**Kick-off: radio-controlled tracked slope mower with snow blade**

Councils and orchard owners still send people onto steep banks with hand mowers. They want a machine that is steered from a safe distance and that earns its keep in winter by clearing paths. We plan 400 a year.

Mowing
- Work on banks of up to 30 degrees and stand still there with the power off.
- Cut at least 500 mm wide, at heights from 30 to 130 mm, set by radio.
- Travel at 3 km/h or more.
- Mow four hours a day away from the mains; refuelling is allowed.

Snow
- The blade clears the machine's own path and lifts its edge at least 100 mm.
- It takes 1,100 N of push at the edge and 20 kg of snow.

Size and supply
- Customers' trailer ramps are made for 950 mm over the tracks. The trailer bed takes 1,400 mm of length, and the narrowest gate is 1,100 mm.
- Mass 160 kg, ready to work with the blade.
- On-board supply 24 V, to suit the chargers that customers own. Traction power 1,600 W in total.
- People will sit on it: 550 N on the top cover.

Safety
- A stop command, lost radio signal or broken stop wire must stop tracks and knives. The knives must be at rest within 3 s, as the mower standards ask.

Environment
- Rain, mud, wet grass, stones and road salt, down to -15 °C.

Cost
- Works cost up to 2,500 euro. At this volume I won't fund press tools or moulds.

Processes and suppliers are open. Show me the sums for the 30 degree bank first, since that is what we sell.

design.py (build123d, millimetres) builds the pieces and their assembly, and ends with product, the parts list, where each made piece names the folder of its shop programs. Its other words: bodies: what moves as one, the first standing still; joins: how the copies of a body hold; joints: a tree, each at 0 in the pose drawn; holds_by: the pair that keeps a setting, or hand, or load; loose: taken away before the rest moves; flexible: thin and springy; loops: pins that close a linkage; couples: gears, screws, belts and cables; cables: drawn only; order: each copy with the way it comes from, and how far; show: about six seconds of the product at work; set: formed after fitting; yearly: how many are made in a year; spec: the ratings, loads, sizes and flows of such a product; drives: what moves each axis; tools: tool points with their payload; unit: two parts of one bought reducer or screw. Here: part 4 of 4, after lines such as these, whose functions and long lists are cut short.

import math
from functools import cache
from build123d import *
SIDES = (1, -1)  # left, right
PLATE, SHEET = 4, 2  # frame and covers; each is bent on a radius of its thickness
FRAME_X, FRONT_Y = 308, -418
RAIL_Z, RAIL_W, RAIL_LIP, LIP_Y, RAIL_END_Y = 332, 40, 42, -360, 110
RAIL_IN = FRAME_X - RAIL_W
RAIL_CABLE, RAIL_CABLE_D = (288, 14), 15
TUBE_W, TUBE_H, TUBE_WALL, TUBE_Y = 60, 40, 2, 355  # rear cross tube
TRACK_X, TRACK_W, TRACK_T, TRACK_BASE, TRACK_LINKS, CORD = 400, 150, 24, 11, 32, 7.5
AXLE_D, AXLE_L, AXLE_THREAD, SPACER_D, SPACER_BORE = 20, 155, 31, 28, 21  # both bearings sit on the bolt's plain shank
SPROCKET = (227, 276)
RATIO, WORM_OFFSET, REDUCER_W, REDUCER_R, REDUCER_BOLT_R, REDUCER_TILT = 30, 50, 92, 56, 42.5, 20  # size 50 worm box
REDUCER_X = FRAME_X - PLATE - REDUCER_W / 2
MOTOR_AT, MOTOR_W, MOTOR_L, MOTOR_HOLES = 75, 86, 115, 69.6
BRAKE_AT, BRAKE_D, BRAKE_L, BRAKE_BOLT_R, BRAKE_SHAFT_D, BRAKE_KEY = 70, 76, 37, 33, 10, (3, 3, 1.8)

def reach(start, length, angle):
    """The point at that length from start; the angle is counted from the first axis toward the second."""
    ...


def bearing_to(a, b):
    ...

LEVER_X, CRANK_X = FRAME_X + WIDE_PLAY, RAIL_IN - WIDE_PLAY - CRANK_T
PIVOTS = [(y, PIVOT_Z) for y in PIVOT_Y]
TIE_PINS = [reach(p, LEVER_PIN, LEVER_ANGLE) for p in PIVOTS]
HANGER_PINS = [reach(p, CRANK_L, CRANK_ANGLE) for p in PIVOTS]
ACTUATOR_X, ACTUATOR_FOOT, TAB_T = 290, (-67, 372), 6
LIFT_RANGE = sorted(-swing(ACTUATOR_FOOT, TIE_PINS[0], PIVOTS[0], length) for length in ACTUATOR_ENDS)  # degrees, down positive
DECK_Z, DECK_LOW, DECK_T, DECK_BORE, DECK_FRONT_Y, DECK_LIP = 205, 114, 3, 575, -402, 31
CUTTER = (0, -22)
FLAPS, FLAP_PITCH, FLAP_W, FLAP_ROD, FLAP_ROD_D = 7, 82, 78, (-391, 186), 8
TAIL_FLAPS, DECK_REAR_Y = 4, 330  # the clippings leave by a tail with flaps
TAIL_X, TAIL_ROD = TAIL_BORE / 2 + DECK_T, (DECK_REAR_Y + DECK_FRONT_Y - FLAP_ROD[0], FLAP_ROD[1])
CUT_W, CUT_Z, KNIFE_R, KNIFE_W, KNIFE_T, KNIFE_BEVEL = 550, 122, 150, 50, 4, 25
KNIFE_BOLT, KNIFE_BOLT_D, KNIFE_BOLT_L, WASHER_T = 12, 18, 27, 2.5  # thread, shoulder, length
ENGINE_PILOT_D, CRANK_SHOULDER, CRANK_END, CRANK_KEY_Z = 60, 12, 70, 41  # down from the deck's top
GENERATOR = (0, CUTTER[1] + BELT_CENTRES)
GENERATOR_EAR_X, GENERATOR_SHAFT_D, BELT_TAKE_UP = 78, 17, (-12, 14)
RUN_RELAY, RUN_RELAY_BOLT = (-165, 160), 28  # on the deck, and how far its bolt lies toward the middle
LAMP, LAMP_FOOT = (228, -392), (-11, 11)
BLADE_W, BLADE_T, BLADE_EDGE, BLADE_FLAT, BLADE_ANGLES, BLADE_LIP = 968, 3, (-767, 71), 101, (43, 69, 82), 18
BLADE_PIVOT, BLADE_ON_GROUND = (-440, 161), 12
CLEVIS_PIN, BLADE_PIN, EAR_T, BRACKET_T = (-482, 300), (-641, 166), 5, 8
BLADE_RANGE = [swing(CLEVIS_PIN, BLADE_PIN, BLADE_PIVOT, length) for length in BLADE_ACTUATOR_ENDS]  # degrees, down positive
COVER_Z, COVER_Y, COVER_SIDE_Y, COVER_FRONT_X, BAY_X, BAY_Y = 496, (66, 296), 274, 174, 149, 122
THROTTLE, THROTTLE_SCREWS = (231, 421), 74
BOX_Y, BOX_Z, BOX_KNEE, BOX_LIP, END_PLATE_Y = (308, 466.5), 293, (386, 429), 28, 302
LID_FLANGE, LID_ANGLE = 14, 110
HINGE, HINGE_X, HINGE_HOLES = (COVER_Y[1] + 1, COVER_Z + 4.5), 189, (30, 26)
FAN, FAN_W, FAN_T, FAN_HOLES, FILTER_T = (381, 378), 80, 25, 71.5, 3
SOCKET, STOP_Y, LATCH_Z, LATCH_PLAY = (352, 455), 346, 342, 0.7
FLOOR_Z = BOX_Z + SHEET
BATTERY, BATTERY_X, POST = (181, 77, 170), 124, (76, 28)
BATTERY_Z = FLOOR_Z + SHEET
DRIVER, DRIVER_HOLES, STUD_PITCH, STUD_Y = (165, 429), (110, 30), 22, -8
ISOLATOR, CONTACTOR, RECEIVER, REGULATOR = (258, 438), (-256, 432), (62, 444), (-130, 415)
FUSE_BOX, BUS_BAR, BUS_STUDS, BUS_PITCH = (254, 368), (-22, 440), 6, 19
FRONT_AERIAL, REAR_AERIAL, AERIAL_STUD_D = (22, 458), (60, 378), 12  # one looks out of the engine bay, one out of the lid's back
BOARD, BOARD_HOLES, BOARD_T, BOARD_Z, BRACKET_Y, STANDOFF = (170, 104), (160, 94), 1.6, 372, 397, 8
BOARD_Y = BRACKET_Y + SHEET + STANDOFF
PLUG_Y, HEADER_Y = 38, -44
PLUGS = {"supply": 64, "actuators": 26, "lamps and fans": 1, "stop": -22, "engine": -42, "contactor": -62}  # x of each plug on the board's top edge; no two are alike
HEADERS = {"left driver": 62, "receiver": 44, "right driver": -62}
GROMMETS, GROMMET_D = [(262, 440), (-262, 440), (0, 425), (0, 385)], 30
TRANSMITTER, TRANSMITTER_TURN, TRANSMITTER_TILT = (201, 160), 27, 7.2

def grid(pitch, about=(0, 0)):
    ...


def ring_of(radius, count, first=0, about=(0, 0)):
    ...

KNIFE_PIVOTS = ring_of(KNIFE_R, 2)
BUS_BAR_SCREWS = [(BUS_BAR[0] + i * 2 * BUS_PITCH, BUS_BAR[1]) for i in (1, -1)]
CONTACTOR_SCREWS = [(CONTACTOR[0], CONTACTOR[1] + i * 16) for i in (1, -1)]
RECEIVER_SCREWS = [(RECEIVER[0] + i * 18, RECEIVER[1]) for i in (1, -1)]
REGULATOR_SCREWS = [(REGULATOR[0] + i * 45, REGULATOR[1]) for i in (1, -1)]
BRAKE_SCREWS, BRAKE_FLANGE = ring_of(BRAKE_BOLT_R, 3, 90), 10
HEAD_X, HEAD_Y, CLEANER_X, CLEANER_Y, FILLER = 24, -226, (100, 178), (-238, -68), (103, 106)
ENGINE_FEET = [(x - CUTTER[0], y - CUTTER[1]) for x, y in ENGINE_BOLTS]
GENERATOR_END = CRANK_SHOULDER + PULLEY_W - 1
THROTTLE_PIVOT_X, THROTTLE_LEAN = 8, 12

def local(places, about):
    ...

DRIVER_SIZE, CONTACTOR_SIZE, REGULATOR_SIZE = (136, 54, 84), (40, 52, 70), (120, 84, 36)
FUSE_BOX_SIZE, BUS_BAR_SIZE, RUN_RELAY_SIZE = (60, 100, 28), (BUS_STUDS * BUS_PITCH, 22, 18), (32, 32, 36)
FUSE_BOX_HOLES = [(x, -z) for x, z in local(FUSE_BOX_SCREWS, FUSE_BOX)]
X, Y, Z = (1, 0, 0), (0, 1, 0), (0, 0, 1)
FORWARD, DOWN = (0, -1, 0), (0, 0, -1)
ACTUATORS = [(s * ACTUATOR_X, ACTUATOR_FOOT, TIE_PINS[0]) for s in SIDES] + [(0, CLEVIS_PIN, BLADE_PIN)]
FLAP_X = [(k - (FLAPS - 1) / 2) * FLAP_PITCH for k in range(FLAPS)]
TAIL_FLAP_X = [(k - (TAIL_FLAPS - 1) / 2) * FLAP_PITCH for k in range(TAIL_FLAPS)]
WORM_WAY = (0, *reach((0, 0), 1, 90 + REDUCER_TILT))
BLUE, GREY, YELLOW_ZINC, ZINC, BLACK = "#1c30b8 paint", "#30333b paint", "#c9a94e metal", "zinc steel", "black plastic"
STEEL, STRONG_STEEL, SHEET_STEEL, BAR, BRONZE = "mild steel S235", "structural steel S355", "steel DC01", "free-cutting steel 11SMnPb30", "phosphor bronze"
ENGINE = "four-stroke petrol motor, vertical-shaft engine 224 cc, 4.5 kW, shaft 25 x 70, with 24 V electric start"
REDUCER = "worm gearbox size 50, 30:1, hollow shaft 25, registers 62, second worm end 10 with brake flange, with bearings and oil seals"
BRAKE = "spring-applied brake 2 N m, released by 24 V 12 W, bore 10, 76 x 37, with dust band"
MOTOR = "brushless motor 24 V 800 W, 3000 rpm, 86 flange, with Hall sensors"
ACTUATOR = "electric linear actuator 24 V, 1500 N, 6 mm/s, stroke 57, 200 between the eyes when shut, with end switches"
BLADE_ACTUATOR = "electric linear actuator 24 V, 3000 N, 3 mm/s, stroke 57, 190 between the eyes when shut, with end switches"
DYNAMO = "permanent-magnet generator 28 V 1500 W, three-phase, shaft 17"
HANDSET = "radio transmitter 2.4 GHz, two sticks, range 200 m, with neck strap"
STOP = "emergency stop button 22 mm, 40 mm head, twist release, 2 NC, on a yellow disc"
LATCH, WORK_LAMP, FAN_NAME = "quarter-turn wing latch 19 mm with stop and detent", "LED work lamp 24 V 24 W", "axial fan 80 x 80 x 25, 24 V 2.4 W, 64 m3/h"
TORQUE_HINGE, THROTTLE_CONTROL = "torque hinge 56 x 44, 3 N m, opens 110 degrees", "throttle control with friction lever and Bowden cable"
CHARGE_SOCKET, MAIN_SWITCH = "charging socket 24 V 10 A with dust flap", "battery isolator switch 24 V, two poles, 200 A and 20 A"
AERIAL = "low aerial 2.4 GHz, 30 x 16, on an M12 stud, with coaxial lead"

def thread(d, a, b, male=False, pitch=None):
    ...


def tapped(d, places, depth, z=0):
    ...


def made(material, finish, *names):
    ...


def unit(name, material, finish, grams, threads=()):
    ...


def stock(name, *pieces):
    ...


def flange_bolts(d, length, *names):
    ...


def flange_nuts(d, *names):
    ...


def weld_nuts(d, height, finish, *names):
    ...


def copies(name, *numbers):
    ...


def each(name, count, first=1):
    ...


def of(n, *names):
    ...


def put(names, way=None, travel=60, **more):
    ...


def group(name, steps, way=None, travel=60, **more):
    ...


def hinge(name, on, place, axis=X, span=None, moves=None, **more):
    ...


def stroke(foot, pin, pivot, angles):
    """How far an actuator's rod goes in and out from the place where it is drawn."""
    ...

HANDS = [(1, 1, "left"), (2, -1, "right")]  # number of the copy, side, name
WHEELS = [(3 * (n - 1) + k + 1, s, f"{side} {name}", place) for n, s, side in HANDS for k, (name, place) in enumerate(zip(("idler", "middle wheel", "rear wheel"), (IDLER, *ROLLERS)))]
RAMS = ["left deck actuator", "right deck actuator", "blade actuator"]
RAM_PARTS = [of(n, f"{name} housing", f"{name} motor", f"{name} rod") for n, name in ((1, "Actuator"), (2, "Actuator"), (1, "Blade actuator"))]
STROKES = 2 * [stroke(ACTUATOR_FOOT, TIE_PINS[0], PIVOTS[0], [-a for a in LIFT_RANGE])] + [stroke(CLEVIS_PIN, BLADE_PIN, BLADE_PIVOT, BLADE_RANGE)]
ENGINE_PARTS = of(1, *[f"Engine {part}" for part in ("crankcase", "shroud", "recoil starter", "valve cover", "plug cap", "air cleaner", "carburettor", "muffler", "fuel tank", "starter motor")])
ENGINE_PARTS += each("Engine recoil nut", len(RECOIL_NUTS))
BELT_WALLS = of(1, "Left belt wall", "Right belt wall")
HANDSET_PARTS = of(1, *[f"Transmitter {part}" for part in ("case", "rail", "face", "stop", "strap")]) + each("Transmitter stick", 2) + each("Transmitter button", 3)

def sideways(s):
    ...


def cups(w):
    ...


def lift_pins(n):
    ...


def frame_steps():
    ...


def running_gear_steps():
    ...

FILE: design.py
def deck_steps():
    weldment = [put("Deck top-1"), put(of(1, "Left skirt", "Right skirt"), DOWN), put("Front rib-1", DOWN), put(each("Hanger", 4), Z), put("Rear rib-1", Z)]
    for n, _, side in HANDS:
        weldment += group(f"{side} belt wall", [put(BELT_WALLS[n - 1]), put(each("Guard nut", 2, 2 * n - 1), Z, 15)], DOWN)
    steps = group("deck weldment", weldment)
    for n, (name, numbers) in enumerate((("Flap rod", (4, 5, 6, 7, 3, 2, 1)), ("Tail rod", (10, 11, 9, 8)))):
        steps += group(f"{name.lower()} with flaps", [put(f"{name}-1")] + [put(f"Flap-{k}", sideways(1 if k >= numbers[0] else -1), 340) for k in numbers], DOWN, 90)
        steps += [put(f"Flap rod screw-{2 * n + k}", sideways(s), 20) for k, s, _ in HANDS]
    steps += [put(ENGINE_PARTS + ["Engine crankshaft-1"], Z, 90), put(each("Engine bolt", 3), DOWN, 50), put("Run relay-1", Z, 40), put("Relay bolt-1", DOWN, 20), put("Relay nut-1", Z, 45),
              put(of(1, "Generator housing", "Generator rotor"), Z, 140), put(each("Generator bolt", 2), DOWN, 50), put(of(1, "Crankshaft key", "Generator key"), X, 12),
              put(of(1, "Engine pulley", "Generator pulley"), DOWN, 70), put("Pulley cap-1", DOWN, 10), put("Pulley bolt-1", DOWN, 25), put("Belt-1", in_place="wound"),
              put("Belt guard-1", DOWN, 100), put(each("Guard bolt", 4), DOWN, 30)]
    steps += group("cutter hub", [put("Cutter hub-1"), put(each("Drive pin", 2), DOWN, 20)], DOWN, 60)
    steps += group("cutter disc", [put("Cutter disc-1"), put(each("Knife", 2), DOWN, 10), put(each("Knife bolt", 2), DOWN, 30), put(each("Knife washer", 2), Z, 25), put(each("Knife nut", 2), Z, 20)], DOWN, 40)
    return steps + [put("Cutter cap-1", DOWN, 20), put("Cutter bolt-1", DOWN, 50)]


def lift_steps():
    steps = []
    for n, s, side in HANDS:
        steps += [put(copies("Pivot sleeve", n, n + 2), sideways(s), 45), put(f"Rear crank-{n}", sideways(-s), 20), put(f"Pivot washer-{n}", Z, 25), put(f"Pivot bolt-{n + 2}", sideways(s), 85), put(f"Pivot nut-{n + 2}", sideways(-s), 30)]
        steps += group(f"{side} deck ram", [put(RAM_PARTS[n - 1]), put(f"Rod sleeve-{n}", sideways(-s), 45)], Z, 100)
        steps += [put(f"Eye sleeve-{n}", sideways(s), 30), put(f"Foot bolt-{n}", sideways(-s), 40), put(f"Foot nut-{n}", sideways(s), 15)]
    steps += group("lever bridge", [put("Cross tube-1")] + [put(f"{name}-{n}", sideways(s), 80) for name in ("Front crank", "Outer lever") for n, s, _ in HANDS], Z, 100)
    for n, s, side in HANDS:
        steps += [put(f"Pivot bolt-{n}", sideways(s), 90), put(f"Pivot nut-{n}", sideways(-s), 25), put(f"Rod bolt-{n}", sideways(s), 75), put(f"Tie bolt-{n}", sideways(s), 30),
                  *[put(parts, path=[[-s * 30, 0, 0], [0, 0, -400]]) for parts in (copies("Tie sleeve", n, n + 2), f"Tie bar-{n}", copies("Tie nut", n, n + 2))]]
    steps += group("cutting deck", deck_steps(), DOWN, 400)
    for n, s, side in HANDS:
        steps += [put(copies(name, n, n + 2), sideways(-s), 20) for name in ("Hanger sleeve", "Hanger bolt")]
    return steps


def box_steps():
    steps = group("box weldment", [put("Box body-1"), put("Left end plate-1", X), put("Right end plate-1", sideways(-1))])
    steps += [put(each("Clinch nut", 2), DOWN, 10), put(each("Grommet", 4), FORWARD, 10), put("Regulator-1", FORWARD, 20), put(each("Regulator bolt", 2), Y, 20),
              put("Aerial-1", FORWARD, 20), put("Aerial nut-1", Y, 15), put("Main fuse-1", Y, 20), put(each("Fuse box bolt", 2), FORWARD, 20),
              put("Charging socket-1", X, 35), put("Socket nut-1", sideways(-1), 30), put("Fan filter-1", X, 60)]
    for n, s, side in HANDS:
        steps += [put(of(n, "Fan frame", "Fan rotor"), sideways(-s), 60), put(each("Fan screw", 4, 4 * n - 3), sideways(s), 20)]
    steps += [put("Isolator-1", Z, 220), put("Isolator nut-1", DOWN, 45), put(of(1, "Contactor", "Receiver", "Bus bar") + each("Motor driver", 2), Z, 220),
              put(each("Floor bolt", 12) + each("Receiver screw", 2), DOWN, 20)]
    steps += group("controller", [put("Board bracket-1"), put(each("Standoff", 4), Y, 10), put(each("Board screw", 4), FORWARD, 10)], Z, 220)
    return steps + [put(each("Board bracket bolt", 2), DOWN, 20), put(each("Board bracket nut", 2), Z, 220), put("Control board-1", path=[[0, 6, 0], [0, 0, 220]]), put(each("Board screw", 4, 5), Y, 100)]


def body_steps():
    steps = group("rear box", box_steps(), path=[[0, 0, 2], [0, 200, 0]])
    steps += [put(each("Box bolt", 2), Z, 60), put(each("Battery tray", 2), Z, 220), put(each("Battery", 2), Z, 220)]
    for n, s, side in HANDS:
        steps += group(f"{side} strap", [put(f"Battery strap-{n}"), put(each("Battery pad", 2, 2 * n - 1), DOWN, 20)], Z, 220)
    steps += [put(each("Strap bolt", 4), Z, 65), put(each("Box nut", 6), DOWN, 20), put(each("Terminal bolt", 4), Z, 20), put("Lid seal-1", Y, 20)]
    lid = [put("Lid-1"), put(of(1, "Stop button body", "Stop button head"), Z, 20), put("Stop button nut-1", DOWN, 15), put("Stop button contacts-1", DOWN, 10),
           put(of(1, "Latch body", "Latch wing"), Y, 20), put("Latch nut-1", FORWARD, 15), put("Latch tongue-1", FORWARD, 15), put("Aerial-2", Y, 20), put("Aerial nut-2", FORWARD, 15)]
    cover = [put("Cover-1"), put("Cover angle-1", DOWN), put(of(1, "Throttle base", "Throttle lever"), FORWARD, 10), put(each("Throttle screw", 2), FORWARD, 25), put(each("Throttle nut", 2), Y, 20)]
    cover += [put(of(n, "Hinge fixed leaf", "Hinge lid leaf"), Z, 10) for n in (1, 2)] + [put(each("Hinge screw", 4), DOWN, 15)] + group("lid", lid, Y, 40) + [put(each("Hinge screw", 4, 5), DOWN, 15)]
    return steps + group("cover", cover, Z, 250) + [put(each("Cover foot bolt", 2) + each("Cover top bolt", 2), Z, 20)]


def front_steps():
    steps = [put(each("Rail grommet", 2), Z, 10)] + [put(of(n, "Lamp body", "Lamp reflector"), Z, 20) for n in (1, 2)] + [put(each("Lamp bolt", 4), DOWN, 25)]
    steps += [*group("bumper", [put("Bumper-1"), put(each("Bumper sleeve", 4), FORWARD, 30)], FORWARD, 100), put(each("Bumper bolt", 4), FORWARD, 50), put(each("Bumper nut", 4), Y, 20)]
    steps += group("clevis", [put("Clevis plate-1"), put("Clevis ear-1", X, 20), put("Clevis ear-2", sideways(-1), 20)], FORWARD, 80)
    return steps + [put("Lamp panel-1", Z, 100), put(each("Panel bolt", 2), Z, 35), put(each("Panel nut", 2), DOWN, 20)]


def blade_steps():
    behind = lambda k, way=1: (0, *reach((0, 0), way, BLADE_ANGLES[k] - 90))
    blade = [put("Snow blade-1")] + group("blade bracket", [put("Bracket base-1"), put(each("Bracket ear", 2), behind(1), 20)], behind(1), 20) + [put(each("Bracket bolt", 2), behind(1, -1), 25), put(of(1, "Left push arm", "Right push arm"), Y, 60)]
    for k, numbers in ((0, (1, 3)), (2, (2, 4))):
        blade += [put(copies("Blade bolt", *numbers), behind(k, -1), 30), put(copies("Blade nut", *numbers), behind(k), 20)]
    steps = group("snow blade", blade, FORWARD, 100)
    for n, s, side in HANDS:
        steps += [put(f"Arm sleeve-{n}", sideways(s), 15), put(f"Arm bolt-{n}", sideways(s), 30), put(f"Arm nut-{n}", sideways(-s), 15)]
    steps += group("blade ram", [put(RAM_PARTS[2]), put(each("Eye sleeve", 2, 3), X, 30)], path=[[0, 25, -55], [150, 0, 0]])
    return steps + [put(each("Clevis bolt", 2), X, 55), put(each("Clevis nut", 2), sideways(-1), 20)]


def cable(d, colour, *way):
    """way: the corners of its run, with a radius where the bend is wide; a body's name among them says what carries the corners that follow."""
    body, corners = "frame", []
    for item in way:
        if isinstance(item, str):
            body = item
        else:
            corners.append((body, Vector(*item[:3]), item[3] if len(item) > 3 else 3.3 * d))
    legs = [(b[1] - a[1]).normalized() for a, b in zip(corners, corners[1:])]
    through = [(corners[0][0], corners[0][1], legs[0])]
    for (body, p, radius), u, v in zip(corners[1:], legs, legs[1:]):
        back = radius * math.tan(math.radians(u.get_angle(v)) / 2)
        through += [(body, p - u * back, u), (body, p + v * back, v)]
    through.append((corners[-1][0], corners[-1][1], legs[-1]))
    return {"d": d, "finish": f"{colour} plastic", "through": [[body, [round(c, 1) for c in p], [round(c, 3) for c in u]] for body, p, u in through]}


def onto(end, z):
    """The last leg of a lead that comes from the height z onto a stud."""
    return [(*end[:2], z), end]


def off(start, z):
    return onto(start, z)[::-1]


def stud(s, k):
    """On the driver of that side: 0 is plus, 1 minus, 2 to 4 the phases."""
    return (s * (DRIVER[0] + (k - 2) * STUD_PITCH), DRIVER[1] + STUD_Y, FLOOR_Z + DRIVER_SIZE[2] + 8)


def earth(k):
    """A stud of the bus bar; each takes one lead."""
    return (BUS_BAR[0] + (k - (BUS_STUDS - 1) / 2) * BUS_PITCH, BUS_BAR[1], FLOOR_Z + BUS_BAR_SIZE[2] + 14)


def fuse(x, z, y):
    """The last leg of a lead that comes from y into the fuse box."""
    return [(x, y, z), (x, BOX_Y[0] + SHEET + FUSE_BOX_SIZE[2], z)]


def terminal(name, pin=0):
    return (PLUGS[name] + pin, BOARD_Y + BOARD_T + 4, BOARD_Z + PLUG_Y)


def header(name):
    return (HEADERS[name], BOARD_Y + BOARD_T + 7, BOARD_Z + HEADER_Y)


def through(grommet, dx, dz, ahead):
    """Straight through a grommet of the bulkhead, so far off its centre, to a corner ahead of it."""
    x, z = GROMMETS[grommet]
    return [(x + dx, BOX_Y[0] + 26, z + dz), (x + dx, BOX_Y[0] - ahead, z + dz)]

def to_rail(start, s, dx, dz, lane):
    """From the board between the batteries, round the gearmotor and into the rail's channel."""
    step = lane - RAIL_CABLE[0]
    return [*off(start, 434), (start[0] * 0.7, 378, 434), (start[0] * 0.5, 376, 385 + dz), *through(3, dx, dz, 54 + step), (s * (192 + step), 254 - step, 385 + dz), (s * (192 + step), 152 + step, 356), (s * lane, 152 + step, 352), (s * lane, 134, LANE_Z)]


def motor_lead(s, dx, dz):
    x, z = GROMMETS[s < 0]
    return [(x + s * dx, 412, z + dz), (x + s * dx, 276 - 0.36 * dz, z + dz)]


def on_gearmotor(s, inboard, behind, along):
    """A point counted from the middle of the worm."""
    return (s * (REDUCER_X - inboard), *reach(reach(SPROCKET, WORM_OFFSET + behind, REDUCER_TILT), along, 90 + REDUCER_TILT))


LANE_Z, POST_Z = RAIL_Z - 34, BATTERY_Z + BATTERY[2] + 6
LINK_Y, POST_Y, POST_X = TUBE_Y - POST[1], TUBE_Y + POST[1], BATTERY_X + POST[0]
CONTROL_IN, CONTROL_OUT = [(ISOLATOR[0] + x, ISOLATOR[1], BOX_Z + 56) for x in (14, -14)]
SWITCH_IN, SWITCH_OUT = [(ISOLATOR[0], ISOLATOR[1] + y, BOX_Z + 56) for y in (-12, 12)]
CONTACTOR_IN, CONTACTOR_OUT = [(CONTACTOR[0], CONTACTOR[1] + y, FLOOR_Z + CONTACTOR_SIZE[2] + 14) for y in (13, -13)]
REGULATOR_END, RELAY_TOP, STARTER_Y = REGULATOR[0] + REGULATOR_SIZE[0] / 2, DECK_Z + RUN_RELAY_SIZE[2], CUTTER[1] - 20
THROTTLE_SOCKET, THROTTLE_ANCHOR = (THROTTLE[0], COVER_Y[0] - 7, THROTTLE[1] - 32), (CLEANER_X[0] + 45.5, CUTTER[1] - 40, DECK_Z + 170)
SHEATH_R, SHEATH_LOW = 60, 244  # the throttle cable hangs in one free loop inside the rail, and rises to the carburettor's bracket

# Rails; every minus lead but the charging socket's has a stud of its own on the bus bar
#   24 V battery: two 12 V 24 Ah blocks in series, 150 A fuse, isolator, 200 A contactor; 25 mm2
#   charging:     generator, regulator at the blocks' float voltage of 27.6 V, 55 A, 70 A fuse; 10 mm2. Charging socket, 10 A fuse; 2.5 mm2
#   24 V drive:   from the contactor to both motor drivers (40 A each, 80 A peak) and the starter; 16 mm2
#   24 V control: 20 A fuse, the isolator's second pole, the board's 15 A fuse; 2.5 mm2. Behind it 5 A for the lamps, and 3 A for fans, coils and logic
#   24 V safe:    one contact of the stop button feeds it, the other closes its return. If either opens, contactor, run relay and K9 drop:
#                 the track brakes close, the ignition is earthed, and actuators and starter are dead
#   5 V:          the board's converter, 0.5 A, for the processor and the receiver
# Loads and inputs
#   track motors:    driver, three 6 mm2 phases and a seven-core cable for Hall sensors and brake each; the board sends each driver its pulse
#   track brakes:    the driver's brake output, 0.5 A, which is on only while it drives; two-core 0.5 mm2 from the motor's terminal box
#   deck actuators:  relays K1 and K2 behind K9, a two-core 1.5 mm2 cable each, 2.5 A; limit switches inside
#   blade actuator:  relays K3 and K4 behind K9, two-core 1.5 mm2, 2.5 A; limit switches inside
#   lamps:           relay K5, two-core 1 mm2 each, 1 A
#   engine:          relay K6 for the starter's solenoid and K7 for the run relay, three-core 1.5 mm2. The run relay's rest contact earths the
#                    ignition on the engine itself, so that a broken lead or a plug that is out stops the knives
#   contactor coil:  relay K8, two-core 0.75 mm2
#   fans:            3 A fuse, two-core 0.25 mm2 each
#   stop button:     four-core 0.75 mm2; the processor reads both contacts
#   receiver:        5 V and serial line, three-core; a coaxial lead to each aerial
CABLES = [
    cable(10, "red", (POST_X - 6, LINK_Y, POST_Z), (160, LINK_Y - 7, POST_Z), (-160, LINK_Y - 7, POST_Z), (6 - POST_X, LINK_Y, POST_Z)),
    cable(10, "red", (POST_X + 6, POST_Y, POST_Z), (240, POST_Y, POST_Z), *fuse(240, 400, POST_Y)),
    cable(10, "red", *fuse(SWITCH_IN[0], 384, SWITCH_IN[1])[::-1], SWITCH_IN),
    cable(10, "red", *off(SWITCH_OUT, 413), (200, 453, 413), (-200, 453, 413), *onto(CONTACTOR_IN, 413)),
    cable(8, "red", *off(CONTACTOR_OUT, 410), (-215, 436, 414), (-154, 437, 414), *onto(stud(-1, 0), 414)),
    cable(8, "red", *off(CONTACTOR_OUT, 425), (-212, 452, 425), (70, 452, 425), *onto(stud(1, 0), 423)),
    cable(10, "black", (6 - POST_X, POST_Y + 2, POST_Z), (-130, 403, POST_Z), *onto(earth(1), 443)),
    cable(8, "black", *off(stud(-1, 1), 428), *onto(earth(0), 428)),
    cable(8, "black", *off(stud(1, 1), 436), *onto(earth(5), 436)),
    cable(3.5, "red", (FRAME_X - 26, SOCKET[0] - 2, SOCKET[1]), (249, SOCKET[0] - 2, SOCKET[1]), *fuse(249, 412, SOCKET[0] - 2)),
    cable(3.5, "black", (FRAME_X - 26, SOCKET[0] + 4, SOCKET[1]), (251, SOCKET[0] + 4, SOCKET[1]), (251, 402, 456), *onto(stud(1, 1), 456)),
    cable(3.5, "red", *fuse(CONTROL_IN[0], 370, CONTROL_IN[1])[::-1], CONTROL_IN),
    cable(3.5, "red", *off(CONTROL_OUT, 396), (110, 440, 396), (92, 432, 402), (92, 418, 444), *onto(terminal("supply", 2), 444)),
    cable(3.5, "black", *off(earth(4), 446), (30, 426, 450), *onto(terminal("supply", -2), 450)),
    *[cable(5, colour, *off(stud(s, k), 460 - 6 * k), *motor_lead(s, dx, dz)) for s in SIDES for k, colour, dx, dz in ((2, "yellow", 5, 5), (3, "green", -5, 4), (4, "blue", -5, -4))],
    *[cable(4, "black", *off((s * (DRIVER[0] + 58), DRIVER[1] - 20, FLOOR_Z + DRIVER_SIZE[2]), 428), *motor_lead(s, 5, -4)) for s in SIDES],
    *[cable(4, "black", *[on_gearmotor(s, *p) for p in ((17, 47.5, 138), (33, 47.5, 138), (33, 47.5, 60), (37, 26, 0), (37, 26, -50), (43, 33, -92), (30, 23.3, -92))]) for s in SIDES],
    *[cable(3, "black", header(f"{side} driver"), (HEADERS[f"{side} driver"], 427, BOARD_Z + HEADER_Y), (s * (DRIVER[0] - DRIVER_SIZE[0] / 2), 427, BOARD_Z + HEADER_Y)) for _, s, side in HANDS],
    cable(3, "black", header("receiver"), *onto((HEADERS["receiver"], RECEIVER[1], FLOOR_Z + 17), BOARD_Z + HEADER_Y)),
    cable(3, "black", *off((68, RECEIVER[1] - 12, FLOOR_Z + 17), 420), (44, 418, 462), (28, 390, 464), (FRONT_AERIAL[0], 350, FRONT_AERIAL[1]), (FRONT_AERIAL[0], BOX_Y[0] + 12, FRONT_AERIAL[1])),
    cable(3, "black", *off((76, RECEIVER[1] - 12, FLOOR_Z + 17), 420), (76, 400, 474), (150, 378, 486), (150, 328, 486), (110, 324, 486), "lid", (REAR_AERIAL[0], 338, 490), (REAR_AERIAL[0], 385, 490),
          (REAR_AERIAL[0], 463, 427), (REAR_AERIAL[0], 463, REAR_AERIAL[1] + AERIAL_STUD_D / 2)),
    *[cable(3, "black", *off(terminal("lamps and fans", s * 7), 462), (s * 60, 406, 460), (s * 250, 406, 460), *onto((s * 290, 404, FAN[1] + FAN_W / 2), 452)) for s in SIDES],
    cable(4, "black", *off(terminal("contactor"), 452), (-225, 418, 454), *onto((CONTACTOR[0] - 13, CONTACTOR[1], FLOOR_Z + CONTACTOR_SIZE[2]), 450)),
    cable(5, "black", *off(terminal("stop"), 468), (-50, 385, 482), (-170, 380, 484), (-170, 328, 484, 20), (-120, 324, 484), "lid", (-60, STOP_Y - 12, 482), (-14, STOP_Y - 6, 480)),
    cable(6, "red", *fuse(230, 386, 398)[::-1], (150, 398, 400), (100, 400, 448), (14, 400, 450), (9, 372, 447), *through(2, 6.5, 3.5, 32), (REGULATOR_END, 280, 440)),
    cable(6, "black", *off(earth(2), 444), (-14, 400, 453), (-9, 372, 447), *through(2, -6.5, 3.5, 24), (REGULATOR_END, 284, 428.5)),
    cable(10, "black", (REGULATOR[0], 290, REGULATOR[1] - REGULATOR_SIZE[1] / 2), "deck", (REGULATOR[0], 290, 232), (REGULATOR[0], GENERATOR[1], 232),
          (REGULATOR[0], GENERATOR[1], 303), (-60, GENERATOR[1], 303)),
    cable(8, "red", *off(stud(-1, 0), 438), (-88, 401, 438), (-4.5, 401, 444), *through(2, -4.5, -5, 60), "deck", (-172, 170, 460, 50), (-172, 140, 262, 40), (-185, STARTER_Y, 300), (-152, STARTER_Y, 300)),
    cable(8, "black", *off(earth(3), 440), (4.5, 392, 443), *through(2, 4.5, -5, 70), "deck", (160, 170, 460, 50), (170, 150, 256, 40), (165, 0, 256), (90, CUTTER[1], 256)),
    cable(5, "black", *off(terminal("engine"), 458), (-20, 384, 458), *through(2, 0, 8, 66), "deck", (-150, 172, 466, 40), *onto((RUN_RELAY[0] + 12, RUN_RELAY[1] + 10, RELAY_TOP), 300)),
    cable(5, "black", "deck", *off((RUN_RELAY[0] + 10, RUN_RELAY[1] - 8, RELAY_TOP), 274), (-175, STARTER_Y, 320), (-152, STARTER_Y, 320)),
    *[cable(5, "black", *to_rail(terminal("actuators", s * 5), s, s * 6.5, -3, RAIL_CABLE[0] - 2.6), (s * (RAIL_CABLE[0] - 2.6), RAIL_CABLE[1], LANE_Z), (s * (RAIL_CABLE[0] - 2.6), RAIL_CABLE[1], 362),
            f"{side} deck actuator housing", (s * (ACTUATOR_X - 4), -50, 420), (s * (ACTUATOR_X - 4), ACTUATOR_FOOT[0] - 16.4, 420)) for _, s, side in HANDS],
    *[cable(5, "black", *to_rail(terminal("lamps and fans", s * 2.5), s, s * 5, 5, RAIL_IN + 10), (s * (RAIL_IN + 10), -384, LANE_Z), (s * 238, -384, LANE_Z), (s * LAMP[0], -354, 312), (s * LAMP[0], -354, 380),
            (s * LAMP[0], LAMP[1] + 16, 380)) for s in SIDES],
    cable(5, "black", *to_rail(terminal("actuators"), 1, 0, -7.5, RAIL_IN + 30), (RAIL_IN + 30, -370, LANE_Z), (270, -392, 272), (175, -432, 274), (70, -432, 268), "blade actuator housing", (55, -506, 280), (21, -506, 280)),
    cable(5, "black", THROTTLE_SOCKET, (*THROTTLE_SOCKET[:2], 372, 2 * SHEATH_R), "deck", (248, 55, SHEATH_LOW, SHEATH_R), (*THROTTLE_ANCHOR[:2], SHEATH_LOW, SHEATH_R), THROTTLE_ANCHOR),  # throttle
]

product = {
    "name": "Radio-controlled tracked slope mower with snow blade",
    "yearly": 400,
    "pieces": {
        **made(STRONG_STEEL, BLUE, "Left side plate", "Right side plate", "Front member", "Left beam", "Right beam", "Beam wall", "Gusset", "Reducer stay", "Stay rib", "Nose bridge",
               "Snow blade", "Left push arm", "Right push arm", "Blade lug", "Clevis plate", "Clevis ear"),
        **made(STEEL, BLUE, "Rear tube", "Tube sleeve", "Anchor plate", "Actuator tab", "Bracket base", "Bracket ear", "Cover angle"),
        **made(SHEET_STEEL, BLUE, "Rail floor", "Cover", "Lamp panel", "Box body", "Left end plate", "Right end plate", "Lid"),
        **made(STEEL, GREY, "Outer lever", "Front crank", "Rear crank", "Cross tube", "Tie bar", "Deck top", "Left skirt", "Right skirt", "Front rib", "Rear rib", "Hanger",
               "Left belt wall", "Right belt wall", "Bumper", "Bumper sleeve"),
        **made(STRONG_STEEL, ZINC, "Cutter disc", "Yoke"),
        **made(SHEET_STEEL, GREY, "Flap", "Belt guard"),
        **made(SHEET_STEEL, ZINC, "Board bracket", "Battery tray", "Stay shim"),
        **made(SHEET_STEEL, YELLOW_ZINC, "Idler cup", "Roller cup"),
        **made(STEEL, YELLOW_ZINC, "Wheel hub"),
        **made(STEEL, ZINC, "Battery strap", "Shaft sleeve", "Shaft cap", "Pulley cap"),
        **made(STRONG_STEEL, "#74787f paint", "Sprocket"),
        **made("steel C45", YELLOW_ZINC, "Sprocket hub"),
        **made("steel C45", ZINC, "Drive shaft", "Cutter hub", "Cutter cap", "Engine pulley", "Bearing spacer", "Axle spacer", "Idler spacer"),
        **made(BAR, ZINC, "Flap rod", "Tail rod"),
        **made("aluminium 6061-T6", "aluminium", "Bearing housing", "Generator pulley"),
        **made(BRONZE, "bronze", "Pivot sleeve", "Hanger sleeve", "Tie sleeve", "Eye sleeve", "Arm sleeve", "Rod sleeve"),
        **made("wear steel 450 HB", "blackened steel", "Knife"),
        **made("FR4", "green plastic", "Control board"),
        "Track": unit("rubber track 150 x 60 x 32 with steel cords and cores", "rubber", "#26272b rubber", 8500),
        "Belt": {**unit("cogged V-belt AX, 13 x 8, inside length 710", "rubber", "black rubber", 78), "flexible": True},
        "Reducer housing": unit(REDUCER, "aluminium", "aluminium", 2000, [thread(8, (s * REDUCER_W / 2, *p), (s * (REDUCER_W / 2 - 16), *p)) for s in SIDES for p in ring_of(REDUCER_BOLT_R, 4, 45)]
                                + tapped(6, grid((MOTOR_HOLES, MOTOR_HOLES), (0, WORM_OFFSET)), -12, MOTOR_AT) + tapped(4, [(x, WORM_OFFSET + y) for x, y in BRAKE_SCREWS], BRAKE_FLANGE, -BRAKE_AT)),
        "Reducer wheel": unit(REDUCER, "bronze on cast iron", "bronze", 1050),
        "Reducer worm": unit(REDUCER, "hardened steel", "steel", 450),
        "Motor stator": unit(MOTOR, "aluminium, steel and copper", "black paint", 2600),
        "Motor rotor": unit(MOTOR, "steel with magnets", "steel", 1000),
        "Brake body": unit(BRAKE, "steel and copper", ZINC, 760),
        "Brake rotor": unit(BRAKE, "friction lining on steel", "blackened steel", 50),
        **{f"{name} {part}": unit(bought, *rest) for name, bought in (("Actuator", ACTUATOR), ("Blade actuator", BLADE_ACTUATOR)) for part, *rest in (
            ("housing", "aluminium and zinc", "#b4b0a4 metal", 450), ("motor", "steel", "#aaa493 paint", 300), ("rod", "stainless steel", "chrome", 230))},
        "Engine crankcase": unit(ENGINE, "aluminium", "#5a5c60 metal", 5600, tapped(8, ENGINE_FEET, 19)),
        "Engine crankshaft": unit(ENGINE, "steel", "steel", 4200, tapped(10, [(0, 0)], 38, -CRANK_END)),
        "Engine shroud": unit(ENGINE, "PP", "#38393d plastic", 600),
        "Engine recoil starter": unit(ENGINE, "PA6", "#2b2c30 plastic", 550),
        "Engine valve cover": unit(ENGINE, "steel", "#8f8c88 metal", 150),
        "Engine recoil nut": unit(ENGINE, "steel", ZINC, 4),
        "Engine plug cap": unit(ENGINE, "rubber in a steel shield", "#8f8c88 metal", 40),
        "Engine air cleaner": unit(ENGINE, "PP", "#303135 plastic", 350),
        "Engine carburettor": unit(ENGINE, "aluminium and steel", "#8f9296 metal", 450),
        "Engine muffler": unit(ENGINE, "steel", "black paint", 750),
        "Engine fuel tank": unit(ENGINE, "HDPE", BLACK, 450),
        "Engine starter motor": unit(ENGINE, "steel and copper", "black paint", 900),
        "Generator housing": unit(DYNAMO, "aluminium, steel and copper", "aluminium", 2900, tapped(8, [(s * GENERATOR_EAR_X, 0) for s in SIDES], 18)),
        "Generator rotor": unit(DYNAMO, "steel with magnets", "steel", 1500, tapped(6, [(0, 0)], 18, -GENERATOR_END)),
        "Lamp body": unit(WORK_LAMP, "aluminium", "black paint", 260, tapped(8, [(x, 0) for x in LAMP_FOOT], 16)),
        "Lamp reflector": unit(WORK_LAMP, "PC", "#e8edf5 plastic", 30),
        "Throttle base": unit(THROTTLE_CONTROL, "steel", "#3a3b3f paint", 70),
        "Throttle lever": unit(THROTTLE_CONTROL, "PA6", "#e0281e plastic", 25),
        "Hinge fixed leaf": unit(TORQUE_HINGE, "zinc", "black paint", 45, tapped(5, [(s * HINGE_HOLES[0] / 2, -HINGE_HOLES[1] / 2) for s in SIDES], 6.5, COVER_Z - HINGE[1])),
        "Hinge lid leaf": unit(TORQUE_HINGE, "zinc", "black paint", 45, tapped(5, [(s * HINGE_HOLES[0] / 2, HINGE_HOLES[1] / 2) for s in SIDES], 6.5, COVER_Z - HINGE[1])),
        "Latch body": unit(LATCH, "zinc", "chrome", 22, [thread(19, (0, 0, -1), (0, 0, -12), True, 1)]),
        "Latch wing": unit(LATCH, "zinc", "chrome", 30),
        "Latch tongue": unit(LATCH, "steel", ZINC, 15),
        "Latch nut": unit(LATCH, "steel", ZINC, 6, [thread(19, (0, 0, 0), (0, 0, 5), pitch=1)]),
        "Stop button body": unit(STOP, "PA6", "#e8d020 plastic", 18, [thread(22, (0, 0, -0.5), (0, 0, -13), True, 1.5)]),
        "Stop button head": unit(STOP, "PA6", "red plastic", 14),
        "Stop button nut": unit(STOP, "PA6", "grey plastic", 4, [thread(22, (0, 0, 0), (0, 0, 6), pitch=1.5)]),
        "Stop button contacts": unit(STOP, "PA6", "grey plastic", 28),
        "Charging socket": unit(CHARGE_SOCKET, "PA6", BLACK, 30, [thread(20, (0, 0, -1), (0, 0, -26), True, 1.5)]),
        "Socket nut": unit(CHARGE_SOCKET, "PA6", BLACK, 3, [thread(20, (0, 0, 0), (0, 0, 5), pitch=1.5)]),
        "Isolator": unit(MAIN_SWITCH, "PA6 and copper", "red plastic", 130, [thread(22, (0, 0, -1), (0, 0, 14), True, 1.5)]),
        "Isolator nut": unit(MAIN_SWITCH, "PA6", BLACK, 4, [thread(22, (0, 0, 0), (0, 0, 6), pitch=1.5)]),
        "Fan frame": unit(FAN_NAME, "PBT-GF30", BLACK, 44),
        "Fan rotor": unit(FAN_NAME, "PBT-GF30", "dark grey plastic", 30),
        "Fan filter": unit("fan filter for an 80 fan, stainless mesh in a frame, 3 thick", "ABS", BLACK, 9),
        "Fan screw": unit("self-cutting fan screw 5 x 13", "steel", ZINC, 2.2, [thread(5, (0, 0, -1), (0, 0, -13), True, -2)]),
        "Lid seal": unit("self-adhesive EPDM sponge strip 16 x 5, 596 long", "EPDM foam", "black rubber", 7),  # the lid squeezes it to 12
        "Aerial": unit(AERIAL, "ABS and brass", BLACK, 30, [thread(AERIAL_STUD_D, (0, 0, -1), (0, 0, -12), True, 1)]),
        "Aerial nut": unit(AERIAL, "brass", "chrome", 4, [thread(AERIAL_STUD_D, (0, 0, 0), (0, 0, 4), pitch=1)]),
        "Grommet": unit("rubber grommet 30 x 24, for a panel of 2", "rubber", "black rubber", 3),
        "Rail grommet": unit("rubber grommet 15 x 11, for a panel of 4", "rubber", "black rubber", 1),
        "Battery": unit("sealed lead-acid battery 12 V 24 Ah, 181 x 77 x 170", "lead in ABS", "dark grey plastic", 6700, tapped(5, [(POST[0], s * POST[1]) for s in SIDES], -14, BATTERY[2] + 2)),
        "Main fuse": unit("covered four-way fuse box 58 V with fuses of 150 A, 70 A, 20 A and 10 A", "PA6 and copper", BLACK, 190, tapped(5, FUSE_BOX_HOLES, 12)),
        "Bus bar": unit("bus bar 250 A with six M6 studs on an insulating base", "PA6 and copper", BLACK, 140, tapped(5, local(BUS_BAR_SCREWS, BUS_BAR), 12)),
        "Run relay": unit("sealed changeover relay 24 V, 20 A, with mounting tab", "PA6 and copper", BLACK, 45),
        "Battery pad": unit("self-adhesive EPDM sponge rubber pad 40 x 25 x 6", "EPDM foam", "black rubber", 1),
        "Contactor": unit("sealed DC contactor 24 V coil, 200 A", "PA6 and copper", BLACK, 430, tapped(5, local(CONTACTOR_SCREWS, CONTACTOR), 12)),
        "Motor driver": unit("brushless motor driver 24 V, 50 A, 100 A peak, set to 80 A, with Hall inputs and a 24 V brake output", "aluminium", "aluminium", 620, tapped(5, grid(DRIVER_HOLES), 12)),
        "Receiver": unit("radio receiver 2.4 GHz, 5 V, serial output with fail-safe, two aerial inputs", "ABS", BLACK, 40, tapped(4, local(RECEIVER_SCREWS, RECEIVER), 12)),
        "Regulator": unit("three-phase MOSFET rectifier and charge regulator 27.6 V 55 A, 30 W loss", "aluminium", "aluminium", 560, tapped(5, local(REGULATOR_SCREWS, REGULATOR), 12)),
        "Transmitter case": unit(HANDSET, "PC-ABS", "#1585d0 plastic", 560),
        "Transmitter rail": unit(HANDSET, "PA6", "#1585d0 plastic", 90),
        "Transmitter face": unit(HANDSET, "PC", BLACK, 120),
        "Transmitter stick": unit(HANDSET, "aluminium", "aluminium", 4),
        "Transmitter button": unit(HANDSET, "aluminium", "chrome", 4),
        "Transmitter stop": unit(HANDSET, "PA6", "red plastic", 12),
        "Transmitter strap": unit(HANDSET, "PP", BLACK, 25),
        "Slotted nut": unit("thin castle nut M20 x 1.5, DIN 979", "steel", YELLOW_ZINC, 45, [thread(20, (0, 0, 0), (0, 0, 16), pitch=1.5)]),
        "Split pin": {**unit("split pin 4 x 36, ISO 1234, opened after fitting", "mild steel", ZINC, 3.8), "set": True},
        "Knife bolt": unit("mower knife shoulder bolt M12, shoulder 18 x 4.5, class 10.9", "steel, class 10.9", "blackened steel", 58, [thread(KNIFE_BOLT, (0, 0, -10), (0, 0, -KNIFE_BOLT_L), True)]),
        "Knife nut": unit("all-metal lock nut M12, class 10, ISO 7042", "steel, class 10", ZINC, 16, tapped(KNIFE_BOLT, [(0, 0)], 12)),
        "Standoff": unit("brass board pillar M3 x 8, hexagonal, tapped through", "brass", "brass", 1.3, tapped(3, [(0, 0)], STANDOFF)),
        **dict.fromkeys(("Reducer key", "Crankshaft key"), unit("parallel key A 8 x 7 x 50, DIN 6885", "steel C45", "steel", 21)),
        "Sprocket key": unit("parallel key A 8 x 7 x 25, DIN 6885", "steel C45", "steel", 10),
        "Generator key": unit("parallel key A 5 x 5 x 16, DIN 6885", "steel C45", "steel", 3),
        **{f"{place} bearing {ring}": unit(f"sealed ball bearing {size}", "bearing steel 100Cr6", "steel", grams * share)
           for place, size, grams in (("Wheel", "6204-2RS, 20 x 47 x 14", 108), ("Drive", "6205-2RS C3, 25 x 52 x 15", 128)) for ring, share in (("inner", 0.25), ("outer", 0.75))},
        "Axle bolt": unit("hexagon bolt M20 x 155 with short thread of 31, class 10.9, zinc coated, shank 20 h13 over the coat, ISO 4014 to DIN 962", "steel, class 10.9", ZINC, 450, [thread(AXLE_D, (0, 0, AXLE_THREAD - AXLE_L), (0, 0, -AXLE_L), True)]),
        "Drive pin": unit("slotted spring pin ISO 8752 8 x 14, heavy duty", "spring steel", "blackened steel", 3),
        **weld_nuts(6, 5, BLUE, "Weld nut"), **weld_nuts(8, 6.5, BLUE, "Lug nut"), **weld_nuts(6, 5, GREY, "Guard nut"),
        **stock("ISO7040 M20", "Axle nut"), **stock("ISO4017 M12x120", "Tension screw"), **stock("ISO4032 M12", "Tension nut"),
        **stock("ISO4762 M6x20", "Motor screw"), **stock("ISO4762 M4x45", "Brake screw"), **stock("ISO7089 M20", "Sprocket washer"), **stock("ISO7089 M12", "Pivot washer", "Knife washer"),
        **stock("ISO4017 M12x75", "Pivot bolt"), **stock("ISO7040 M12", "Pivot nut"), **stock("ISO4017 M10x45", "Cutter bolt"),
        **stock("ISO7040 M10", "Arm nut"), **stock("ISO7380 M5x12", "Flap rod screw"), **stock("ISO7380 M5x8", "Hinge screw"), **stock("ISO7380 M6x16", "Throttle screw"),
        **stock("ISO7380 M4x10", "Receiver screw"), **stock("ISO7380 M3x5", "Board screw"), **stock("CLINCH M6", "Clinch nut"), **stock("ISO7380 M5x10", "Regulator bolt"),
        # Bolts in tapped holes go in with medium thread lock, but for those of the cover and the battery posts
        **flange_bolts(5, 10, "Terminal bolt", "Floor bolt", "Fuse box bolt"), **flange_bolts(5, 12, "Board bracket bolt"), **flange_bolts(6, 12, "Cover foot bolt", "Cover top bolt", "Guard bolt"),
        **flange_bolts(6, 16, "Relay bolt"), **flange_bolts(6, 20, "Pulley bolt"), **flange_bolts(6, 25, "Tie bolt"), **flange_bolts(6, 35, "Foot bolt"), **flange_bolts(6, 45, "Clevis bolt"), **flange_bolts(6, 70, "Rod bolt"),
        **flange_bolts(8, 16, "Sprocket bolt", "Lug bolt", "Lamp bolt", "Bracket bolt", "Stay bolt", "Hanger bolt"), **flange_bolts(8, 20, "Engine bolt", "Generator bolt", "Blade bolt", "Panel bolt"),
        **flange_bolts(8, 25, "Reducer bolt"), **flange_bolts(8, 35, "Bumper bolt"), **flange_bolts(8, 55, "Box bolt"), **flange_bolts(8, 60, "Strap bolt"), **flange_bolts(10, 25, "Arm bolt", "Shaft bolt"),
        **flange_nuts(5, "Board bracket nut"), **flange_nuts(6, "Tie nut", "Foot nut", "Clevis nut", "Throttle nut", "Relay nut"), **flange_nuts(8, "Bumper nut", "Panel nut", "Blade nut", "Box nut"),
    },
    "bodies": {
        "frame": ["Left side plate-1"],
        **{f"{side} sprocket": of(n, "Reducer wheel", "Drive shaft", "Reducer key", "Sprocket key", "Shaft cap", "Shaft bolt", "Drive bearing inner", "Shaft sleeve", "Sprocket hub", "Sprocket",
                                  "Sprocket washer", "Slotted nut", "Split pin") + each("Sprocket bolt", 5, 5 * n - 4) for n, _, side in HANDS},
        **{f"{side} motor": of(n, "Reducer worm", "Motor rotor", "Brake rotor") for n, _, side in HANDS},
        **{name: [f"Wheel hub-{w}", *cups(w), *each("Wheel bearing outer", 2, 2 * w - 1)] for w, _, name, _ in WHEELS},
        "lift lever": ["Cross tube-1"] + [c for n in (1, 2) for c in of(n, "Outer lever", "Front crank", "Rod sleeve", "Rod bolt") + lift_pins(n)],
        **{f"{side} rear crank": of(n, "Rear crank", "Pivot washer", "Tie bolt") + lift_pins(n + 2) for n, _, side in HANDS},
        **{f"{side} tie bar": [f"Tie bar-{n}"] for n, _, side in HANDS},
        **{f"{name} housing": parts[:2] for name, parts in zip(RAMS, RAM_PARTS)},
        **{f"{name} rod": parts[2:] for name, parts in zip(RAMS, RAM_PARTS)},
        "deck": of(1, "Deck top", "Left skirt", "Right skirt", "Front rib", "Rear rib", "Flap rod", "Tail rod", "Generator housing", "Belt", "Belt guard", "Run relay", "Relay bolt", "Relay nut")
                + BELT_WALLS + ENGINE_PARTS + each("Engine bolt", 3) + each("Generator bolt", 2) + [c for name in ("Hanger", "Flap rod screw", "Guard bolt", "Guard nut") for c in each(name, 4)],
        "cutter": of(1, "Engine crankshaft", "Crankshaft key", "Engine pulley", "Cutter hub", "Cutter disc", "Cutter cap", "Cutter bolt")
                  + [c for name in ("Drive pin", "Knife bolt", "Knife washer", "Knife nut") for c in each(name, 2)],
        "generator": of(1, "Generator rotor", "Generator key", "Generator pulley", "Pulley cap", "Pulley bolt"),
        **{f"knife {n}": [f"Knife-{n}"] for n in (1, 2)},
        **{f"flap {n}": [f"Flap-{n}"] for n in range(1, FLAPS + TAIL_FLAPS + 1)},
        "blade": of(1, "Snow blade", "Left push arm", "Right push arm", "Bracket base") + each("Blade bolt", 4) + each("Blade nut", 4) + each("Bracket ear", 2) + each("Bracket bolt", 2)
                 + ["Eye sleeve-4", "Clevis bolt-2", "Clevis nut-2"],
        "lid": of(1, "Lid", "Latch body", "Latch nut", "Stop button body", "Stop button nut", "Stop button contacts") + of(2, "Aerial", "Aerial nut") + each("Hinge lid leaf", 2) + each("Hinge screw", 4, 5),
        "latch": of(1, "Latch wing", "Latch tongue"), "stop button": ["Stop button head-1"], "throttle": ["Throttle lever-1"], "transmitter": HANDSET_PARTS,
    },
    # Welds are MAG fillets, stitched on the 2 mm sheet; the sleeves are TIG-fused to their tubes and dressed flush
    "joins": [[a, b, "weld"] for n, _, side in HANDS for plate, beam in [(f"{side.title()} side plate-1", f"{side.title()} beam-1")] for a, b in (
                  (plate, "Front member-1"), (plate, "Rear tube-1"), (plate, beam), (plate, f"Actuator tab-{n}"), (beam, f"Beam wall-{n}"), (beam, f"Anchor plate-{n}"), (f"Beam wall-{n}", f"Anchor plate-{n}"),
                  *[(plate, c) for c in of(n, "Stay rib", "Nose bridge", "Rail floor", "Weld nut") + each("Lug nut", 2, 2 * n - 1)],
                  (f"Beam wall-{n}", f"Nose bridge-{n}"), ("Rear tube-1", f"Reducer stay-{n}"), of(n, "Reducer stay", "Stay rib"),
                  *[(g, other) for g in each("Gusset", 2, 2 * n - 1) for other in (plate, beam)],
                  ("Cross tube-1", f"Outer lever-{n}"), ("Cross tube-1", f"Front crank-{n}"), ("Bracket base-1", f"Bracket ear-{n}"), ("Clevis plate-1", f"Clevis ear-{n}"), ("Box body-1", f"{side.title()} end plate-1"))]
             + [[a, b, "weld"] for a, others in (
                 ("Deck top-1", of(1, "Left skirt", "Right skirt", "Front rib", "Rear rib") + BELT_WALLS + each("Hanger", 4)), ("Front rib-1", of(1, "Left skirt", "Right skirt") + BELT_WALLS),
                 ("Rear rib-1", each("Hanger", 2, 3)), (BELT_WALLS[0], BELT_WALLS[1:] + each("Guard nut", 2)), (BELT_WALLS[1], each("Guard nut", 2, 3)),
                 ("Rear tube-1", each("Tube sleeve", 6)), ("Bumper-1", each("Bumper sleeve", 4)), ("Cover-1", ["Cover angle-1"])) for b in others]
             + [[f"Wheel hub-{w}", c, how] for w in range(1, 7) for parts, how in ((cups(w), "weld"), (each("Wheel bearing outer", 2, 2 * w - 1), "press")) for c in parts]
             + [[f"Battery strap-{n}", pad, "glue"] for n in (1, 2) for pad in each("Battery pad", 2, 2 * n - 1)] + [["Box body-1", "Lid seal-1", "glue"]]
             + [[a, b, "press"] for n in (1, 2) for a, b in (("Cutter hub-1", f"Drive pin-{n}"), ("Box body-1", f"Clinch nut-{n}"), (f"Bearing housing-{n}", f"Drive bearing outer-{n}"))],

    "joints": [
        *[hinge(f"{side} track", "frame", (s * REDUCER_X, *SPROCKET), moves=f"{side} sprocket") for _, s, side in HANDS],
        *[hinge(f"{side} motor", "frame", (s * REDUCER_X, *reach(SPROCKET, WORM_OFFSET, REDUCER_TILT)), WORM_WAY) for _, s, side in HANDS],
        *[hinge(name, "frame", (s * TRACK_X, *place)) for _, s, name, place in WHEELS],
        hinge("deck lift", "frame", (0, *PIVOTS[0]), sideways(-1), LIFT_RANGE, "lift lever"),
        hinge("deck", "lift lever", (0, *HANGER_PINS[0])),
        *[hinge(f"{side} rear crank", "frame", (s * RAIL_IN, *PIVOTS[1])) for _, s, side in HANDS],
        *[hinge(f"{side} tie bar", "lift lever", (s * (CRANK_X - 3), *TIE_PINS[0])) for _, s, side in HANDS],
        hinge("blade lift", "frame", (0, *BLADE_PIVOT), X, BLADE_RANGE, "blade"),
        *[hinge(f"{name} housing", "frame", (x, *foot)) for name, (x, foot, _) in zip(RAMS, ACTUATORS)],
        *[{"name": name, "type": "slide", "on": f"{name} housing", "moves": f"{name} rod", "at": [x, *pin], "axis": [0, *reach((0, 0), 1, bearing_to(foot, pin))], "range": span}
          for name, (x, foot, pin), span in zip(RAMS, ACTUATORS, STROKES)],
        hinge("cutter", "deck", (*CUTTER, DECK_Z), DOWN),
        hinge("generator", "deck", (*GENERATOR, DECK_Z), DOWN),
        *[hinge(f"knife {n}", "cutter", (CUTTER[0] + x, CUTTER[1] + y, CUT_Z), Z) for n, (x, y) in enumerate(KNIFE_PIVOTS, 1)],
        *[hinge(f"flap {n}", "deck", place, slack=True) for n, place in enumerate([(x, *FLAP_ROD) for x in FLAP_X] + [(x, *TAIL_ROD) for x in TAIL_FLAP_X], 1)],
        hinge("lid", "frame", (0, *HINGE), X, (0, LID_ANGLE), after={"latch": 90}, holds_by=of(1, "Hinge fixed leaf", "Hinge lid leaf")),
        hinge("latch", "lid", (0, BOX_Y[1], LATCH_Z), Y, (0, 90), holds_by=of(1, "Latch body", "Latch wing")),
        hinge("throttle", "frame", (THROTTLE[0] + THROTTLE_PIVOT_X, COVER_Y[0] - 19, THROTTLE[1]), Y, (-35, 55), holds_by=of(1, "Throttle base", "Throttle lever")),
        {"name": "stop button", "type": "slide", "on": "lid", "moves": "stop button", "at": [0, STOP_Y, COVER_Z], "axis": list(DOWN), "range": [0, 5], "holds_by": of(1, "Stop button body", "Stop button head")},
        {"name": "transmitter", "type": "slide", "on": "frame", "moves": "transmitter", "at": [*TRANSMITTER, COVER_Z], "axis": list(Z), "range": [0, 400], "loose": True},
    ],
    "loops": [
        *[{"between": ["deck", f"{side} rear crank"], "at": [s * (CRANK_X - 3), *HANGER_PINS[1]], "axis": list(X)} for _, s, side in HANDS],
        *[{"between": [f"{side} tie bar", f"{side} rear crank"], "at": [s * (CRANK_X - 3), *TIE_PINS[1]], "axis": list(X)} for _, s, side in HANDS],
        *[{"between": [f"{name} rod", body], "at": [x, *pin], "axis": list(X)} for name, (x, _, pin), body in zip(RAMS, ACTUATORS, ("lift lever", "lift lever", "blade"))],
    ],
    "couples": [
        *[{"follows": f"{side} motor", "drive": f"{side} track", "ratio": RATIO, "between": of(n, "Reducer worm", "Reducer wheel"), "unit": True} for n, _, side in HANDS],
        *[{"follows": name, "drive": f"{name.split()[0]} track", "between": [cups(w)[0], f"Sprocket-{1 + (s < 0)}"], "belt": f"Track-{1 + (s < 0)}"} for w, s, name, _ in WHEELS],
        {"follows": "generator", "drive": "cutter", "between": ["Generator pulley-1", "Engine pulley-1"], "belt": "Belt-1"},
    ],
    "drives": [
        *[{"joint": f"{side} track", "by": of(n, "Motor stator", "Motor rotor"), "rated": 55, "peak": 110, "speed": 600, "brake": True} for n, _, side in HANDS],
        *[{"joint": name, "by": parts[::2], "rated": force, "peak": force, "speed": speed} for name, parts, (force, speed) in zip(RAMS, RAM_PARTS, ((1500, 6), (1500, 6), (3000, 3)))],
        {"joint": "cutter", "by": ["Engine crankcase-1", "Engine crankshaft-1"], "rated": 13, "peak": 14, "speed": 18000},
    ],
    "tools": [{"on": "Snow blade-1", "at": [0, *BLADE_EDGE], "payload_kg": 20}, {"on": "Cutter disc-1", "at": [*CUTTER, CUT_Z], "payload_kg": 0}],
    "cables": CABLES,
    "order": [*group("frame", frame_steps()), *running_gear_steps(), *front_steps(), *lift_steps(), *body_steps(), *blade_steps(), put(HANDSET_PARTS, Z, 100)],
    "show": [
        {"move": {"left deck actuator": STROKES[0][0] + 1, "blade actuator": STROKES[2][0] + 1}, "seconds": 1.2},
        {"move": {"left track": 360, "right track": 360, "cutter": 1980}, "seconds": 1.6, "steady": True},
        {"move": {"left track": 540, "right track": 180, "cutter": 3240}, "seconds": 1, "steady": True},
        {"move": {"left deck actuator": STROKES[0][1] - 1, "blade actuator": stroke(CLEVIS_PIN, BLADE_PIN, BLADE_PIVOT, [BLADE_ON_GROUND])[0]}, "seconds": 1.2},
        {"light": True, "seconds": 0.4},
        {"move": {"left track": 900, "right track": 540}, "seconds": 1.4, "steady": True},
    ],
    # The blade takes the tracks' push at its edge, 160 below its pivots when it ploughs; its actuator lifts that moment, the snow and the blade
    "spec": {"grams": 160000, "size": [None, 950, None], "volts": 24, "watts": 1600,
             "work": [{"drive": "blade actuator", "by": "motor", "out": "blade lift", "travel": BLADE_RANGE[1] - BLADE_RANGE[0], "newtons": 260000, "rated": 3000}],
             "loads": [{"on": "Snow blade-1", "newtons": 1100, "way": list(Y), "at": [0, *BLADE_EDGE]}, {"on": "Cover-1", "newtons": 550, "way": list(DOWN), "at": [0, 240, COVER_Z]},
                       {"joint": "blade lift", "newton_metres": 180}, *[{"joint": f"{side} track", "newton_metres": 110} for _, _, side in HANDS]]},
}
